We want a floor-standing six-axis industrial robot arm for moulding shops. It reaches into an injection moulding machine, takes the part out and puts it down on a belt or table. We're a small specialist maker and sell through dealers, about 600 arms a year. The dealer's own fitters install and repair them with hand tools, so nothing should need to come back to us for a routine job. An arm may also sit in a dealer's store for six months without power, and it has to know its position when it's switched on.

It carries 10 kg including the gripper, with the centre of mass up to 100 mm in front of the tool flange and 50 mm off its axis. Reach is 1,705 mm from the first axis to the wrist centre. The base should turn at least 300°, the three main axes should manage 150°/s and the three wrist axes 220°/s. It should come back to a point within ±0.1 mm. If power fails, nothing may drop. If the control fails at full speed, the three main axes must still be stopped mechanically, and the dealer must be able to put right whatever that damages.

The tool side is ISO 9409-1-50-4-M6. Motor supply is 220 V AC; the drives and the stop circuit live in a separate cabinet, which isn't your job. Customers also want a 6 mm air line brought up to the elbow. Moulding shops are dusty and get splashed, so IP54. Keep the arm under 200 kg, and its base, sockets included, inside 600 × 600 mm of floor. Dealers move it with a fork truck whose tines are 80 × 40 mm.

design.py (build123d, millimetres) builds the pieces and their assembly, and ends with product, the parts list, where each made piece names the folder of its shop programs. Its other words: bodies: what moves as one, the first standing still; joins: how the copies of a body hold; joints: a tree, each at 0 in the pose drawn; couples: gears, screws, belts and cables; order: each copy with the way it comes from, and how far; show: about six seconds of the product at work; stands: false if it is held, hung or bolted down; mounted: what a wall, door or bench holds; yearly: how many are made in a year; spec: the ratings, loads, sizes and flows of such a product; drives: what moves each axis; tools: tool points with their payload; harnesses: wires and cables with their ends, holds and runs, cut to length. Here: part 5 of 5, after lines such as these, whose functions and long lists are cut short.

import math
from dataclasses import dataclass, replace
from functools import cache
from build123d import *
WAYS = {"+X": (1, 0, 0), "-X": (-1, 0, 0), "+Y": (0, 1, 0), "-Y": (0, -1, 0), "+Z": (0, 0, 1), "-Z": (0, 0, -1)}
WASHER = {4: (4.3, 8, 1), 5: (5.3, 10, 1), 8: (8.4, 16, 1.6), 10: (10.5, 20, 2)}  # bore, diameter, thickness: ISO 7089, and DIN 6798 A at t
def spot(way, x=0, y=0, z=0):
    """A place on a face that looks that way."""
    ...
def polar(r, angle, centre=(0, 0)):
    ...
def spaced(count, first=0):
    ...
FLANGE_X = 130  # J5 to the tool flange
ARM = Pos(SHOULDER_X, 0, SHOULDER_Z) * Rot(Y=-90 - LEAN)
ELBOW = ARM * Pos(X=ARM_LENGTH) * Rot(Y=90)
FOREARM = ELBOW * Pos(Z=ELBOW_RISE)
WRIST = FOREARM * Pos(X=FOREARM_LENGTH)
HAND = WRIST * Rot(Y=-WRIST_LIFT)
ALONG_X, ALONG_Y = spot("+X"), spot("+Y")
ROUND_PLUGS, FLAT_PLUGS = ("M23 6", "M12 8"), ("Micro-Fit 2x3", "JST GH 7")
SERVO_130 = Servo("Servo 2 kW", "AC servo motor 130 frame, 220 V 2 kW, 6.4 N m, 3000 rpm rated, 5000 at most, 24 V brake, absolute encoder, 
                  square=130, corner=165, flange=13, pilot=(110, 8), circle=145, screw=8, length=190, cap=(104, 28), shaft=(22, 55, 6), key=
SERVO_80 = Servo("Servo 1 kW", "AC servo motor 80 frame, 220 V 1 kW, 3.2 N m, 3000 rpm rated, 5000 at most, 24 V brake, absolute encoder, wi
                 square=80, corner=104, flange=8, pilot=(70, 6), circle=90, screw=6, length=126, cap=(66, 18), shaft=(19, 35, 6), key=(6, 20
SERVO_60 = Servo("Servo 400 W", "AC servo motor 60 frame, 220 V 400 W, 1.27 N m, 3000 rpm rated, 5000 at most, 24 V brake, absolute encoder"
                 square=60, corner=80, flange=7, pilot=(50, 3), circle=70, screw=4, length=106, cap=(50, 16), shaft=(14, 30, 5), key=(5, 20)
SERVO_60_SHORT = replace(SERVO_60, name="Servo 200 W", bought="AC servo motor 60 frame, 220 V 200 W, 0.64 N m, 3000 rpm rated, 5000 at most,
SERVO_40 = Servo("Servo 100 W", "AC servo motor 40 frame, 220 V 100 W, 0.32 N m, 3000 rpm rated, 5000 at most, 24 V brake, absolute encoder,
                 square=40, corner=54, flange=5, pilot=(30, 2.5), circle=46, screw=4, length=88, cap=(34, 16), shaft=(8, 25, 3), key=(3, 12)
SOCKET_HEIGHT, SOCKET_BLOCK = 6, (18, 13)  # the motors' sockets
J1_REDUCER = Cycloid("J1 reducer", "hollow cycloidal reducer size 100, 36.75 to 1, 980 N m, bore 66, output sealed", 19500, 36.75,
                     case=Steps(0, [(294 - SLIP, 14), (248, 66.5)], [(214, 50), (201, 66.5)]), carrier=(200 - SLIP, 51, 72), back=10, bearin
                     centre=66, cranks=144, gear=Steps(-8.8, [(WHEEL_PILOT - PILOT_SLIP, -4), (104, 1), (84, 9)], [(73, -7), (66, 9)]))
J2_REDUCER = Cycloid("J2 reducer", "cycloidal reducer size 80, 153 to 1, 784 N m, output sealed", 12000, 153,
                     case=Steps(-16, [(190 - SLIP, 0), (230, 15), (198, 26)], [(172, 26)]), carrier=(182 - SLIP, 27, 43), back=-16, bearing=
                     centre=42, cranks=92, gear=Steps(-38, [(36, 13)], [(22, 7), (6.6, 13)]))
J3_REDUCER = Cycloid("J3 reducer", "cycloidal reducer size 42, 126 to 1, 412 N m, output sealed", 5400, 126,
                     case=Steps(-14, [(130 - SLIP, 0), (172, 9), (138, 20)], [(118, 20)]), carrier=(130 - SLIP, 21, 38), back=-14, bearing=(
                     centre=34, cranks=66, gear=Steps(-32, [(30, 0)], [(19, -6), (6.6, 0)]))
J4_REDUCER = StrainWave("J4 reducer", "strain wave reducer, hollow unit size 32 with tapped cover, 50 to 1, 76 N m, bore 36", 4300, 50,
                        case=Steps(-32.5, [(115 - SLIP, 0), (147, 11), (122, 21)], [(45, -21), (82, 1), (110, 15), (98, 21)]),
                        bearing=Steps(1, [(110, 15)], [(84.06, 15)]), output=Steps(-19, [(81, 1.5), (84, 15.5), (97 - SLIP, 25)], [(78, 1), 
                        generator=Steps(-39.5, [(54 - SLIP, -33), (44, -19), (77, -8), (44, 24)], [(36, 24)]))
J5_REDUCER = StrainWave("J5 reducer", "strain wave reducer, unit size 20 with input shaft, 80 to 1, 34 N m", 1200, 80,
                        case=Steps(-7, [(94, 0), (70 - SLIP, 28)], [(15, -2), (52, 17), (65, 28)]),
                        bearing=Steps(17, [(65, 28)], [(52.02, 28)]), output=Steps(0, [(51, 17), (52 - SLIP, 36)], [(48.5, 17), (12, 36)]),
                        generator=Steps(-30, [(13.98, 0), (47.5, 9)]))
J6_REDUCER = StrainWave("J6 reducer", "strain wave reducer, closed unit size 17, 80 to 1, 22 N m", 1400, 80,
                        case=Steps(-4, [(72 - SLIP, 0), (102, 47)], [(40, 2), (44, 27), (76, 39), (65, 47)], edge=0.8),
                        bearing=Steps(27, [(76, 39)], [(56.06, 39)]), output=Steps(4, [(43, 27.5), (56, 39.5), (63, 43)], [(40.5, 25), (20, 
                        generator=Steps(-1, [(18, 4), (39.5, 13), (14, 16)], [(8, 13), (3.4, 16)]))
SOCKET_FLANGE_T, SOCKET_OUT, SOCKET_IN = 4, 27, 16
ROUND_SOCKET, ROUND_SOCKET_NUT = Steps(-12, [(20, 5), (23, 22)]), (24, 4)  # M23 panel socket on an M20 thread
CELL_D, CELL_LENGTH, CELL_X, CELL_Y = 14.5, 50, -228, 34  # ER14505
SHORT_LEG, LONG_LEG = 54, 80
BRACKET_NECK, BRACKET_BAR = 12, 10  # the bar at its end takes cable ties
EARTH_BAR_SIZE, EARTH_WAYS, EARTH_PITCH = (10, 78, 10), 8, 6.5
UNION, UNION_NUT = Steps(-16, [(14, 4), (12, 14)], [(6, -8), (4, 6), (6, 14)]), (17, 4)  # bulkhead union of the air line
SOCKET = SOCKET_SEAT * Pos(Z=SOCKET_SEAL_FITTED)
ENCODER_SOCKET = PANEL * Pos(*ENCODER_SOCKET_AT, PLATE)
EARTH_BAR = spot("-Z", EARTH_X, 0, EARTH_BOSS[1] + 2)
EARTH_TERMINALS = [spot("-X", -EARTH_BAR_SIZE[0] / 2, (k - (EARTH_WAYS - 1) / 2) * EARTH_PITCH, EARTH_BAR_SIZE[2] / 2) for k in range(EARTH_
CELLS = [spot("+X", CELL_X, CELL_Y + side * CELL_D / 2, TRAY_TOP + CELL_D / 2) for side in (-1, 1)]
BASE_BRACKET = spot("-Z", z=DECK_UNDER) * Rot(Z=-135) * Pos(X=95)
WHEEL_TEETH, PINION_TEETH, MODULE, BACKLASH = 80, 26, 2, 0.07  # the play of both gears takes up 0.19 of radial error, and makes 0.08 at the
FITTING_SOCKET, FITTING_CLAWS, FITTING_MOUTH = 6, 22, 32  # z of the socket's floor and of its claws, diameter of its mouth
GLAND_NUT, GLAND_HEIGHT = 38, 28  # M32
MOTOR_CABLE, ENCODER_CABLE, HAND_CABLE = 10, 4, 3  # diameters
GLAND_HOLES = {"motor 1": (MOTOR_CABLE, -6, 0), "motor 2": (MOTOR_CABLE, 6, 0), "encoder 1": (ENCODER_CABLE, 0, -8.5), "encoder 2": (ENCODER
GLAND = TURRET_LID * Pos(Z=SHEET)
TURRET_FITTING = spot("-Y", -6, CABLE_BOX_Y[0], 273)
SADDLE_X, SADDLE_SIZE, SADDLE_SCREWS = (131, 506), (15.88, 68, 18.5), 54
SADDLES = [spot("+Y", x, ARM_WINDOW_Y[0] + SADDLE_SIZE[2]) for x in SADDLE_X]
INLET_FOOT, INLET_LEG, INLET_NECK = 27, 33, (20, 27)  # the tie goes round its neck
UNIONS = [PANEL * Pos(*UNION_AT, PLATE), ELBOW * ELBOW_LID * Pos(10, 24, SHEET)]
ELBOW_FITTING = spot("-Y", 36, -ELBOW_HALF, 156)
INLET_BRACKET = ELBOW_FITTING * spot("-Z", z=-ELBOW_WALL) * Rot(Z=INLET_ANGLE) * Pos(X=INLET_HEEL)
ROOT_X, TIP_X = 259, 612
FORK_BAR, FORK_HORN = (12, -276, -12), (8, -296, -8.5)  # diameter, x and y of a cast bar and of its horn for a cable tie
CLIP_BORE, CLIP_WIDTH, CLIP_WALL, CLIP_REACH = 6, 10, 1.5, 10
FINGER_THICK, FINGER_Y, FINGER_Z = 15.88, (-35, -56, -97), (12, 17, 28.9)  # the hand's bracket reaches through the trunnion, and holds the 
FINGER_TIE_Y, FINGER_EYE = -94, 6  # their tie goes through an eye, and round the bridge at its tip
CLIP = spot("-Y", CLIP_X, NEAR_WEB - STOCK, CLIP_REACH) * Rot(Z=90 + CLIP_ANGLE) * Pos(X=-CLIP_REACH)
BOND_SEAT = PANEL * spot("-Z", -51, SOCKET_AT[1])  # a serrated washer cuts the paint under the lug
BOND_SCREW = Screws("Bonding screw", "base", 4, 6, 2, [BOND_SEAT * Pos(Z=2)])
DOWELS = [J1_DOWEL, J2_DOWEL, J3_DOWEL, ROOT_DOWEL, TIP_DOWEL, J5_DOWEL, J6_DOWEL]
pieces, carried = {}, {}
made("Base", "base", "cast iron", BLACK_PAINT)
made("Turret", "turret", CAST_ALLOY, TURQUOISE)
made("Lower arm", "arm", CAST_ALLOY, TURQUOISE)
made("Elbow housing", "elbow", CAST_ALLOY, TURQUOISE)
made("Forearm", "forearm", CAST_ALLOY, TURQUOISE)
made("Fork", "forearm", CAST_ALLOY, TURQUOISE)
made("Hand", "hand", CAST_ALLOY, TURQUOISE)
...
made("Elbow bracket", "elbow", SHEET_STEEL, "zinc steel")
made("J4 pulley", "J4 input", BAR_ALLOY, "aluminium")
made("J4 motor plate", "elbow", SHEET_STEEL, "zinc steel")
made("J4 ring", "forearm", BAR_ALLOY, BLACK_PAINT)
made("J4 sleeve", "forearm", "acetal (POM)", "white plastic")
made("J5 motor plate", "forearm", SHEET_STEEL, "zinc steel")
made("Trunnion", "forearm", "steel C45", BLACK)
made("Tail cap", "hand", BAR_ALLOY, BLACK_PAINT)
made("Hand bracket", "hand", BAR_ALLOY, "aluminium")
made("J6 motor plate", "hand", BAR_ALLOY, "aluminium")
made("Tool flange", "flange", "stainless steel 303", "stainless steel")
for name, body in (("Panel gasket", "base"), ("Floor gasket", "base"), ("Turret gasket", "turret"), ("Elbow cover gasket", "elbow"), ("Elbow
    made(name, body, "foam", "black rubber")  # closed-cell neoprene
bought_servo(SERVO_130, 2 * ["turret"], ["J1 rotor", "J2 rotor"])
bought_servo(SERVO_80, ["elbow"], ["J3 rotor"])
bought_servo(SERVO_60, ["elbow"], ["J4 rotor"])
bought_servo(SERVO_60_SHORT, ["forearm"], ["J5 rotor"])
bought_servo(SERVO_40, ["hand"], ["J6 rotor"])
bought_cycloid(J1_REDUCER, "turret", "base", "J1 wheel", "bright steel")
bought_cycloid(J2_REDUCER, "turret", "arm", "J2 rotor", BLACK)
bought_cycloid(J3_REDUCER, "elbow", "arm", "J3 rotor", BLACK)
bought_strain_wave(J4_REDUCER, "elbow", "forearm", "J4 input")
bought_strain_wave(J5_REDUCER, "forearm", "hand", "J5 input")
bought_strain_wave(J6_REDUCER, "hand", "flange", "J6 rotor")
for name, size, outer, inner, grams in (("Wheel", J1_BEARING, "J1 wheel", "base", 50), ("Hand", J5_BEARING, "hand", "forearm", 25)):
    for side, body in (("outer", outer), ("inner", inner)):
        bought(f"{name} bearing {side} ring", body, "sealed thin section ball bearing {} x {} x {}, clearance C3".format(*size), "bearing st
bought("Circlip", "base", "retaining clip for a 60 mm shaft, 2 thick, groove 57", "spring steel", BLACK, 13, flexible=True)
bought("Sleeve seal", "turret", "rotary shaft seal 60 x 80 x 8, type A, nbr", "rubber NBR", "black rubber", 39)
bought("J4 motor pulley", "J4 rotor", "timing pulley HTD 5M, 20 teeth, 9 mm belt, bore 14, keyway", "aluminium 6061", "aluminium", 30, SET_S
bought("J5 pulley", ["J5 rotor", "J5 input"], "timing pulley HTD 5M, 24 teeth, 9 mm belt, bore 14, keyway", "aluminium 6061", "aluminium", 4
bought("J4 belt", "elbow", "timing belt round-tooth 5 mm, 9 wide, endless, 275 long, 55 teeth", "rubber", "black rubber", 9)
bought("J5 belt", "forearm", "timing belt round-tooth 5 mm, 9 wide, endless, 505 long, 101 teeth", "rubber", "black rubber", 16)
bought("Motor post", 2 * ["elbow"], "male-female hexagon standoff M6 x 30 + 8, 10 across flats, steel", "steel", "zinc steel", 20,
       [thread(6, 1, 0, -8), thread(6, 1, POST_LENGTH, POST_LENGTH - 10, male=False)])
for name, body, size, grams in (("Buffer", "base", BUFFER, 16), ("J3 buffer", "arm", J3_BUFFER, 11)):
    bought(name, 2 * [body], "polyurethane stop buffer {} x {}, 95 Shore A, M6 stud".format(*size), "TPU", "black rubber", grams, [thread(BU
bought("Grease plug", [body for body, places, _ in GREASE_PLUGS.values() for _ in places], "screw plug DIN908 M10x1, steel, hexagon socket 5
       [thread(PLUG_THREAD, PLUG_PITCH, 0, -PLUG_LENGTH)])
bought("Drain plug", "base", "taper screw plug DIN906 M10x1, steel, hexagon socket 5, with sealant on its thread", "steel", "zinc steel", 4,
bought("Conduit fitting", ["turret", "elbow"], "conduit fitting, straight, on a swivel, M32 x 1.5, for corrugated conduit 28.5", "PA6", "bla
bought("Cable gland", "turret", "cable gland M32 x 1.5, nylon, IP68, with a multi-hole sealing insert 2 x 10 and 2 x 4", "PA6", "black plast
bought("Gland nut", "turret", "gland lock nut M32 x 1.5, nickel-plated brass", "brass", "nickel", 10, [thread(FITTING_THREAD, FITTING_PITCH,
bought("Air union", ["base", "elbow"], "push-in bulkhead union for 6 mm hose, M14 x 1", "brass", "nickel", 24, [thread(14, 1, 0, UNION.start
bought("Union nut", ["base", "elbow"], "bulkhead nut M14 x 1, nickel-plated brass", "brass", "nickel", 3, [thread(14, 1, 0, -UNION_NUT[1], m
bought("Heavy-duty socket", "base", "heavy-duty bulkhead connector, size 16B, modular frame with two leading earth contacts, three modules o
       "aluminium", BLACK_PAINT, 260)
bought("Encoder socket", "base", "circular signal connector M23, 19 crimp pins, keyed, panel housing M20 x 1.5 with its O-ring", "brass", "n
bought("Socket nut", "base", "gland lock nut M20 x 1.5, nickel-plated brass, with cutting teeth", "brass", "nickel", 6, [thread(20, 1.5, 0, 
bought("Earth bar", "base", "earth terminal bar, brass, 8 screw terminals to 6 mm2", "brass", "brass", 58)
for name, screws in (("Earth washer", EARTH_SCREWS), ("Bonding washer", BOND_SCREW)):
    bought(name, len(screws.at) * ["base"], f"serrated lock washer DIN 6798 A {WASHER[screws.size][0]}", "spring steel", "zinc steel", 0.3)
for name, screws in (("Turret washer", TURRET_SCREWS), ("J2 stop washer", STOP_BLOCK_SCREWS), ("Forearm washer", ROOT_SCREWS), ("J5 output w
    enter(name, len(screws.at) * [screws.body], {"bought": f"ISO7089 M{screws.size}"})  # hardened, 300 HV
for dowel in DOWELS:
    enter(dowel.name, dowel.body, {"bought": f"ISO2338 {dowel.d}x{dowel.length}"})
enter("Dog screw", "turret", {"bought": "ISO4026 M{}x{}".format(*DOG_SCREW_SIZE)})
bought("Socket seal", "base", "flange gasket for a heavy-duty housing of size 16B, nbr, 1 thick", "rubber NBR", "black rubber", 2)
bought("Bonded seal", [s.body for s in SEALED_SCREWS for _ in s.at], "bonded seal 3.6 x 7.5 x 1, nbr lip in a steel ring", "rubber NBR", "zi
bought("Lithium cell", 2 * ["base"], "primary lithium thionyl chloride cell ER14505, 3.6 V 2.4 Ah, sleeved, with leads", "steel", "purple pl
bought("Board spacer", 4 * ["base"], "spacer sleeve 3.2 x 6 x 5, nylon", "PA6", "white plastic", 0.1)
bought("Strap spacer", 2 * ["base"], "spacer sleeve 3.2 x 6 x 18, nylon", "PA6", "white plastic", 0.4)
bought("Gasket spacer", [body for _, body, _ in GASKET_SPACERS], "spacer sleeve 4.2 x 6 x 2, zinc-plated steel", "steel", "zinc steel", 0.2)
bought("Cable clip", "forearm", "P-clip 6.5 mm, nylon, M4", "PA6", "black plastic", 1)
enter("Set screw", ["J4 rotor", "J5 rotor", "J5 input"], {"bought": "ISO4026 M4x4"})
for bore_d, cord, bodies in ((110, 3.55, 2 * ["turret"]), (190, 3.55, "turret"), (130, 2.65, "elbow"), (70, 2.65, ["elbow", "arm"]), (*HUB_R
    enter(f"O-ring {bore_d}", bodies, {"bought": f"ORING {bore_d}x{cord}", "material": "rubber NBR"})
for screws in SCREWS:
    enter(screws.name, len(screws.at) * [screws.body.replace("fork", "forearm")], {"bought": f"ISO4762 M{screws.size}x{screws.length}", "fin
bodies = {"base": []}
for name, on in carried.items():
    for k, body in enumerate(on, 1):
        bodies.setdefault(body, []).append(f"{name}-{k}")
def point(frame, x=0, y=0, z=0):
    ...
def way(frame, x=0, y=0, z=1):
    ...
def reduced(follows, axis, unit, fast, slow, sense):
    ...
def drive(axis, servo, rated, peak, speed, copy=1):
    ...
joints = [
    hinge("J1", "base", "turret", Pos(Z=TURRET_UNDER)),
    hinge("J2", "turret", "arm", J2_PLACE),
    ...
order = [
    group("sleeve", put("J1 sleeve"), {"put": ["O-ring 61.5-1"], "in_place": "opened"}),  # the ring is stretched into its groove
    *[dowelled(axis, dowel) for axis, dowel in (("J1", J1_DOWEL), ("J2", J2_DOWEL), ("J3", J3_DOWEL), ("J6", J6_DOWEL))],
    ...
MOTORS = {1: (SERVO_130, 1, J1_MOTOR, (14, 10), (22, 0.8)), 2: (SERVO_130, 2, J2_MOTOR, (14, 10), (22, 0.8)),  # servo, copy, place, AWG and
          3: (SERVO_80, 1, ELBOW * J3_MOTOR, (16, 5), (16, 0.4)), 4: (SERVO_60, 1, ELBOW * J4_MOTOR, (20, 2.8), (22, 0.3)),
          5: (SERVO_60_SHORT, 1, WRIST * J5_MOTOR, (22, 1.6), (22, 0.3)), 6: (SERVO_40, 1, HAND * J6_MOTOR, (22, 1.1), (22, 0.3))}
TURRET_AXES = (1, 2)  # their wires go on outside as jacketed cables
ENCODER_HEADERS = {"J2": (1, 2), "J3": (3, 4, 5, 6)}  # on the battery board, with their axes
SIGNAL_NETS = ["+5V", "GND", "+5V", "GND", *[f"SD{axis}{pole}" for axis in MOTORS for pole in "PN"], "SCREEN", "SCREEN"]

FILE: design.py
ENCODER_CORES = [("red", 0.07), ("black", 0.07), ("orange", 0.001), ("brown", 0.001), ("blue", 0.02), ("violet", 0.02), ("screen", 0)]
WRIST_AXES, WRIST_PINS = (5, 6), {"motor": 6, "encoder": 7}
WRIST_PLUGS = {"motor": ((46, -28, 108), (2, 1, -4)), "encoder": ((30, -6, 106), (2, 1, -4))}  # place and direction in the elbow housing


def encoder_nets(axis):
    return ["+5V", "GND", "VBAT", "GND", f"SD{axis}P", f"SD{axis}N", "SCREEN", "SCREEN"]


def motor_cores(axis):
    """Net, AWG, amps and colour, in the order of the motor's pins."""
    *_, phase, brake = MOTORS[axis]
    return [(f"U{axis}", *phase, "red"), (f"V{axis}", *phase, "white"), (f"W{axis}", *phase, "black"), ("PE", phase[0], 0, "green-yellow"), (f"BRAKE{axis}", *brake, "yellow"), ("0V", *brake, "blue")]


def motor_pins(end, before=0):
    return [f"{end}.{before + k + 1}" for k in range(WRIST_PINS["motor"])]


def base_pins(axis):
    u, v, w, brake, back = [f"motors.{5 * (axis - 1) + k + 1}" for k in range(5)]
    return [u, v, w, f"earth.{axis}", brake, back]


def motor_wires(axis, starts, ends):
    return [[net, start, end, f"AWG{size} PTFE flex {colour}", amps] for (net, size, amps, colour), start, end in zip(motor_cores(axis), starts, ends)]


def motor_cable(axis):
    cores = [[net, str(k), str(k), f"{colour} AWG{size}", amps] for k, (net, size, amps, colour) in enumerate(motor_cores(axis), 1)]
    return {"kind": "6xAWG14 robot cable", "d": MOTOR_CABLE, "from": f"strip {axis}", "to": f"motor {axis}", "cores": cores}


def encoder_cable(axis, start, end, thin=False):
    """Start and end are (end of the harness, pins before this encoder's)."""
    cores = [[net, str(start[1] + k), str(end[1] + k), *core] for k, (net, core) in enumerate(zip(encoder_nets(axis), ENCODER_CORES), 1)]
    section, d = (0.08, HAND_CABLE) if thin else (0.14, ENCODER_CABLE)
    return {"kind": f"3x2x{section} screened robot cable", "d": d, "from": start[0], "to": end[0], "cores": cores}


def arm_end(kind, axis):
    """Where the arm's harness hands an axis over: at its motor, or at the wrist's plugs."""
    return (f"wrist {kind}s", WRIST_AXES.index(axis) * WRIST_PINS[kind]) if axis in WRIST_AXES else (f"{kind} {axis}", 0)


def motor_plugs(*axes):
    ends = {}
    for axis in axes:
        servo, copy, place, *_ = MOTORS[axis]
        for kind, plug, z in zip(("motor", "encoder"), servo.plugs, servo.sockets):
            ends[f"{kind} {axis}"] = {"on": f"{servo.name} case-{copy}", "by": plug, "at": point(place, servo.square / 2 + SOCKET_HEIGHT, 0, z),
                                      "out": way(place, 1, 0, 0), "row": way(place, 0, 1, 0), "fitted_in_place": plug in ROUND_PLUGS, "keyed": "by length and label"}
    return ends


def wrist_plugs(mate, side):
    return {f"wrist {kind}s": {"by": f"Micro-Fit 2x{WRIST_PINS[kind]}", "body": "elbow", "at": point(ELBOW, *at), "out": way(ELBOW, *side * Vector(along).normalized()),
                               "mates": f"{mate}.wrist {kind}s"} for kind, (at, along) in WRIST_PLUGS.items()}


def contacts(copy, back, points):
    """Crimp contacts or screw terminals on a face that looks along the z of `back`."""
    pins = {str(k): point(back, *at) for k, at in enumerate(points, 1)}
    middle = [sum(values) / len(points) for values in zip(*points)]
    return {"on": copy, "by": "ferrule", "at": point(back, *middle), "out": way(back), "row": way(back, 1, 0, 0), "pins": pins}


def earth_terminals(first, last):
    face = EARTH_BAR * EARTH_TERMINALS[0]
    return contacts("Earth bar-1", face, [(k * EARTH_PITCH, 0) for k in range(first - 1, last)])


def hold(at, **how):
    return {**how, "at": point(at), "along": way(at)}


def run(*via, cover="braid"):
    return {"via": list(via), "cover": cover}


FITTING_HOLD = Pos(Z=FITTING_CLAWS)
SOCKET_BACK, ENCODER_BACK = SOCKET * spot("-Z", z=-SOCKET_IN), ENCODER_SOCKET * spot("-Z", z=ROUND_SOCKET.start)
POWER_PINS = [(6 * (k % 5 - 2), 10 * (k // 5 - 2.5)) for k in range(5 * len(MOTORS))]  # a row for each motor
SIGNAL_PINS = [*[polar(7, a) for a in spaced(12)], *[polar(3.5, a) for a in spaced(6)]]
BOND_LUG = BOND_SEAT * Pos(Z=WASHER[BOND_SCREW.size][2])
J1_LOOP = [(*polar(r, angle), z) for r, angle, z in ((98, 90, 50), (104, 40, 42), (104, -10, 38), (100, -60, 36), (84, -110, 36), (56, -160, 44), (16, -200, 76))]
J2_LOOP = [(11, -200, 273), (100, -257, 305), (163, -216, 387), (155, -176, 451)]
J3_LOOP = [point(ELBOW, 12, -202, 59), point(ELBOW, 29, -181, 131)]
J5_LOOP = [point(WRIST, x, FINGER_TIE_Y, z) for x, z in ((-85, 26), (-30, 42), (20, 40), (44, 0), (22, -36), (-12, -34), (-24, -12))]
CLIP_HOLD = WRIST * CLIP * spot("-Y", z=CLIP_BORE / 2 + CLIP_WALL)
harnesses = [
    {"name": "Arm", "after": "Fork screw-8",
     "ends": {"motors": contacts("Heavy-duty socket-1", SOCKET_BACK, POWER_PINS), "earth": earth_terminals(1, len(MOTORS)),
              **{f"strip {axis}": hold(GLAND * spot("-Z", *GLAND_HOLES[f"motor {axis}"][1:], -20), by="strip", body="turret") for axis in TURRET_AXES},
              **{f"board {ref}": {"board": "Battery board-1", "ref": ref} for ref in ENCODER_HEADERS},
              **{f"air {k}": {"on": f"Air union-{k}", "by": "fitting", "at": point(at, z=UNION.start), "out": way(at, z=-1)} for k, at in enumerate(UNIONS, 1)},
              **motor_plugs(1, 2, 3, 4), **wrist_plugs("Wrist", -1)},
     "holds": {"base": hold(BASE_BRACKET * spot("+Y", -11, 10, SHORT_LEG - BRACKET_BAR / 2), tie="Base bracket-1"),
               "turret": hold(Pos(4, 11, 272), tie="Turret bracket-1"),
               **{f"gland {lead}": hold(GLAND * Pos(*at, GLAND_HEIGHT - 6), by="Cable gland-1") for lead, (_, *at) in GLAND_HOLES.items()},
               "turret fitting": hold(TURRET_FITTING * FITTING_HOLD, by="Conduit fitting-1"),
               **{f"saddle {k}": hold(ARM * saddle * ALONG_X, by=f"Conduit saddle-{k}", after="Saddle screw-4") for k, saddle in enumerate(SADDLES, 1)},
               "elbow fitting": hold(ELBOW * ELBOW_FITTING * FITTING_HOLD, by="Conduit fitting-2"),
               "breakout": hold(ELBOW * INLET_BRACKET * Pos(-8, 0, sum(INLET_NECK) / 2), tie="Inlet bracket-1")},
     # The runs in the base are long enough to draw the battery tray 90 out with everything plugged.
     # Through J1 and J4 the wires lie loose, so that each twists alone; under J1 they first make a greased loop round the axis.
     "runs": [run("motors", 290, (-190, 40, 88), (-160, -10, 84), (-125, -10, 60), "base"), run("earth", 130, (-135, 30, 85), (-110, 35, 60), "base", cover="ties"),
              ["air 1", 285, (-190, 45, 66), (-140, -25, 70), (-100, -10, 55), "base"],
              ["board J2", 270, (-205, -42, 92), (-200, -5, 85), (-120, 10, 60), "base"], run("board J3", 245, (-175, -40, 94), (-135, -45, 80), (-100, 0, 57), "base", cover="ties"),
              ["base", 790, *J1_LOOP, (0, 0, 130), "turret"],
              *[leg for axis in TURRET_AXES for leg in (["turret", 46, f"strip {axis}"], [f"strip {axis}", 42, f"gland motor {axis}"], ["turret", 92, f"gland encoder {axis}"])],
              ["gland motor 1", 330, (-8, 70, 410), (-25, 160, 398), (-75, 185, 396), "motor 1"], ["gland encoder 1", 320, (-5, 45, 435), (-50, 145, 444), "encoder 1"],
              ["gland motor 2", 145, (8, 60, 402), "motor 2"], ["gland encoder 2", 213, (5, 105, 385), "encoder 2"],
              run("turret", 164, (-3, -20, 298), point(TURRET_FITTING), "turret fitting"),
              run("turret fitting", 460, *J2_LOOP, "saddle 1", SADDLE_X[1] - SADDLE_X[0] + 1, "saddle 2", 320, *J3_LOOP, "elbow fitting", cover="conduit 21"),
              run("elbow fitting", 56, "breakout"),
              run("breakout", 155, "motor 3"), ["breakout", 190, "encoder 3"], run("breakout", 85, "motor 4"), ["breakout", 60, "encoder 4"], ["breakout", 110, "air 2"],
              run("breakout", 47, "wrist motors"), ["breakout", 63, "wrist encoders"]],
     "wires": [wire for axis in MOTORS for wire in motor_wires(axis, base_pins(axis), motor_pins(f"strip {axis}") if axis in TURRET_AXES else motor_pins(*arm_end("motor", axis)))],
     "cables": [*[encoder_cable(axis, (f"board {ref}", k * len(encoder_nets(axis))), arm_end("encoder", axis)) for ref, axes in ENCODER_HEADERS.items() for k, axis in enumerate(axes)],
                *map(motor_cable, TURRET_AXES), {"kind": "PU hose 6x4", "d": 6, "from": "air 1", "to": "air 2"}]},
    {"name": "Earth", "after": "Fork screw-8",
     "ends": {"socket": contacts("Heavy-duty socket-1", SOCKET_BACK, [(0, -37)]), "bar": earth_terminals(len(MOTORS) + 1, EARTH_WAYS),
              "plate": {"on": "Bonding screw-1", "by": "ring M4", "at": point(BOND_LUG), "out": WAYS["-Z"], "row": way(BOND_LUG)}},
     "runs": [["bar", 240, (-150, -55, 100), (-190, -15, 98), "socket"], ["bar", 240, (-135, -58, 75), (-190, -60, 100), (-230, -54, 66), "plate"]],
     "wires": [["PE", "socket.1", "bar.1", "2.5 mm2 green-yellow"], ["PE", "bar.2", "plate.1", "2.5 mm2 green-yellow"]]},
    {"name": "Wrist", "after": "Clip screw-1",
     "ends": {**motor_plugs(*WRIST_AXES), **{name: {**end, "after": "Fork screw-8"} for name, end in wrist_plugs("Arm", 1).items()}},
     "holds": {"elbow": hold(ELBOW * spot("+X", 94, 0, 92), tie="Elbow bracket-1", after="Fork screw-8"),
               "fork": hold(WRIST * spot("+X", FORK_HORN[1] + 4), tie="Fork-1"),
               "clip": hold(CLIP_HOLD, by="Cable clip-1"),
               "hand": hold(HAND * spot("+X", 0, FINGER_TIE_Y, FINGER_Z[0] - 3), tie="Hand bracket-1")},
     # J5 winds its leads like a clock spring in the fork's cheek; from the hand's bracket to the plugs they lie still.
     "runs": [run("wrist motors", 60, "elbow"), ["wrist encoders", 68, "elbow"], ["elbow", 550, point(FOREARM, ROOT_X), "fork"],
              run("fork", 70, "motor 5"), ["fork", 62, "encoder 5"], run("fork", 205, point(WRIST, -215, -42), point(WRIST, -160, -80, -14), "clip"), ["clip", 290, *J5_LOOP, "hand"],
              run("hand", 72, point(HAND, 11, -80, 5), "motor 6"), ["hand", 83, point(HAND, 11, -85, 0), point(HAND, 2, -66, -5), "encoder 6"]],
     "wires": [wire for axis in WRIST_AXES for wire in motor_wires(axis, motor_pins(*arm_end("motor", axis)), motor_pins(f"motor {axis}"))],
     "cables": [encoder_cable(axis, arm_end("encoder", axis), (f"encoder {axis}", 0), thin=axis == 6) for axis in WRIST_AXES]},
    {"name": "Signals", "after": "Socket screw-1",
     "ends": {"encoders": contacts("Encoder socket-1", ENCODER_BACK, SIGNAL_PINS), "board": {"board": "Battery board-1", "ref": "J1"}},
     "runs": [run("encoders", 60, "board", cover="twisted")],
     "wires": [[net, f"encoders.{k}", f"board.{k}", f"AWG24 {'red' if net == '+5V' else 'blue' if k % 2 else 'black'}", 0.25 if k < 5 else 0.02] for k, net in enumerate(SIGNAL_NETS, 1)]},
    *[{"name": f"Cell {k}", "after": "Strap screw-1",
       "ends": {"cell": {"on": f"Lithium cell-{k}", "by": "lead", "at": point(cell, z=CELL_LENGTH), "out": way(cell), "row": WAYS["+Y"], "pitch": 2},
                "board": {"board": "Battery board-1", "ref": f"BT{k}", "keyed": "either cell fits either header"}},
       "runs": [run("cell", 60, "board", cover="twisted")],
       "wires": [[f"CELL{k}", "cell.1", "board.1", "AWG26 red", 0.001], ["GND", "cell.2", "board.2", "AWG26 black", 0.001]]} for k, cell in enumerate(CELLS, 1)],
]

product = {
    "name": "Six-axis industrial robot arm, 10 kg",
    "yearly": 600,
    "pieces": pieces,
    "bodies": bodies,
    "joins": [["Wheel bearing outer ring-1", "J1 wheel-1", "press"], ["Wheel bearing inner ring-1", "J1 sleeve-1", "press"], ["Sleeve seal-1", "Turret-1", "press"],
              ["Hand bearing outer ring-1", "Hand-1", "press"], *[[f"{dowel.name}-1", f"{dowel.piece}-1", "press"] for dowel in DOWELS], *[[f"J2 stop pad-{k}", f"J2 stop-{k}", "glue"] for k in (1, 2)],
              ["Glide disc-1", "Floor plate-1", "rests"], ["Cell pad-1", "Cell strap-1", "glue"]],  # the pad is self-adhesive, and presses the cells onto the tray
    "joints": joints,
    "couples": [
        reduced("J1 wheel", "J1", J1_REDUCER, "input gear", "crank", -1),
        {"follows": "J1 rotor", "drive": "J1 wheel", "ratio": -WHEEL_TEETH / PINION_TEETH, "between": ["J1 pinion-1", "J1 wheel-1"]},
        reduced("J2 rotor", "J2", J2_REDUCER, "input gear", "crank", 1),
        reduced("J3 rotor", "J3", J3_REDUCER, "input gear", "crank", -1),
        reduced("J4 input", "J4", J4_REDUCER, "wave generator", "flexspline", -1),
        {"follows": "J4 rotor", "drive": "J4 input", "between": ["J4 motor pulley-1", "J4 pulley-1"], "belt": "J4 belt-1"},
        reduced("J5 input", "J5", J5_REDUCER, "wave generator", "flexspline", -1),
        {"follows": "J5 rotor", "drive": "J5 input", "between": ["J5 pulley-1", "J5 pulley-2"], "belt": "J5 belt-1"},
        reduced("J6 rotor", "J6", J6_REDUCER, "wave generator", "flexspline", -1),
    ],
    # Rated: motor torque x ratio x efficiency (0.8 cycloidal, 0.7 strain wave), or the reducer's rating if that is less.
    "drives": [drive("J1", SERVO_130, 575, 1500, 190), drive("J2", SERVO_130, 780, 1960, 173, copy=2), drive("J3", SERVO_80, 320, 960, 223),
               drive("J4", SERVO_60, 76, 216, 250), drive("J5", SERVO_60_SHORT, 34, 74, 270), drive("J6", SERVO_40, 17, 43, 336)],
    "tools": [{"on": "Tool flange-1", "at": point(HAND, FLANGE_X), "payload_kg": 10}],
    "order": order,
    "harnesses": harnesses,
    "show": [
        {"move": {"J1": 70, "J2": -55, "J3": 25, "J4": 90, "J5": 24, "J6": -90}, "seconds": 1.6},
        {"move": {"J1": 70, "J2": -5, "J3": -25, "J4": 90, "J5": 24, "J6": -90}, "seconds": 0.8},
        {"move": {"J1": -45, "J2": -50, "J3": -10, "J4": 0, "J5": -96, "J6": 90}, "seconds": 1.6},
        {"move": {"J1": -45, "J2": -72, "J3": -8, "J4": 0, "J5": -76, "J6": 180}, "seconds": 0.8},
        {"move": {"J1": 0, "J2": 0, "J3": 0, "J4": 0, "J5": 0, "J6": 0}, "seconds": 1.5},
    ],
    "stands": False,
    "mounted": ["Base-1"],
    "spec": {"grams": 150000, "volts": 220, "ip": 54, "mates": [["Tool flange-1", "PCD 50"]],
             "loads": [{"on": "Tool flange-1", "newtons": 100, "way": [0, 0, -1], "at": point(HAND, FLANGE_X)}]},
}
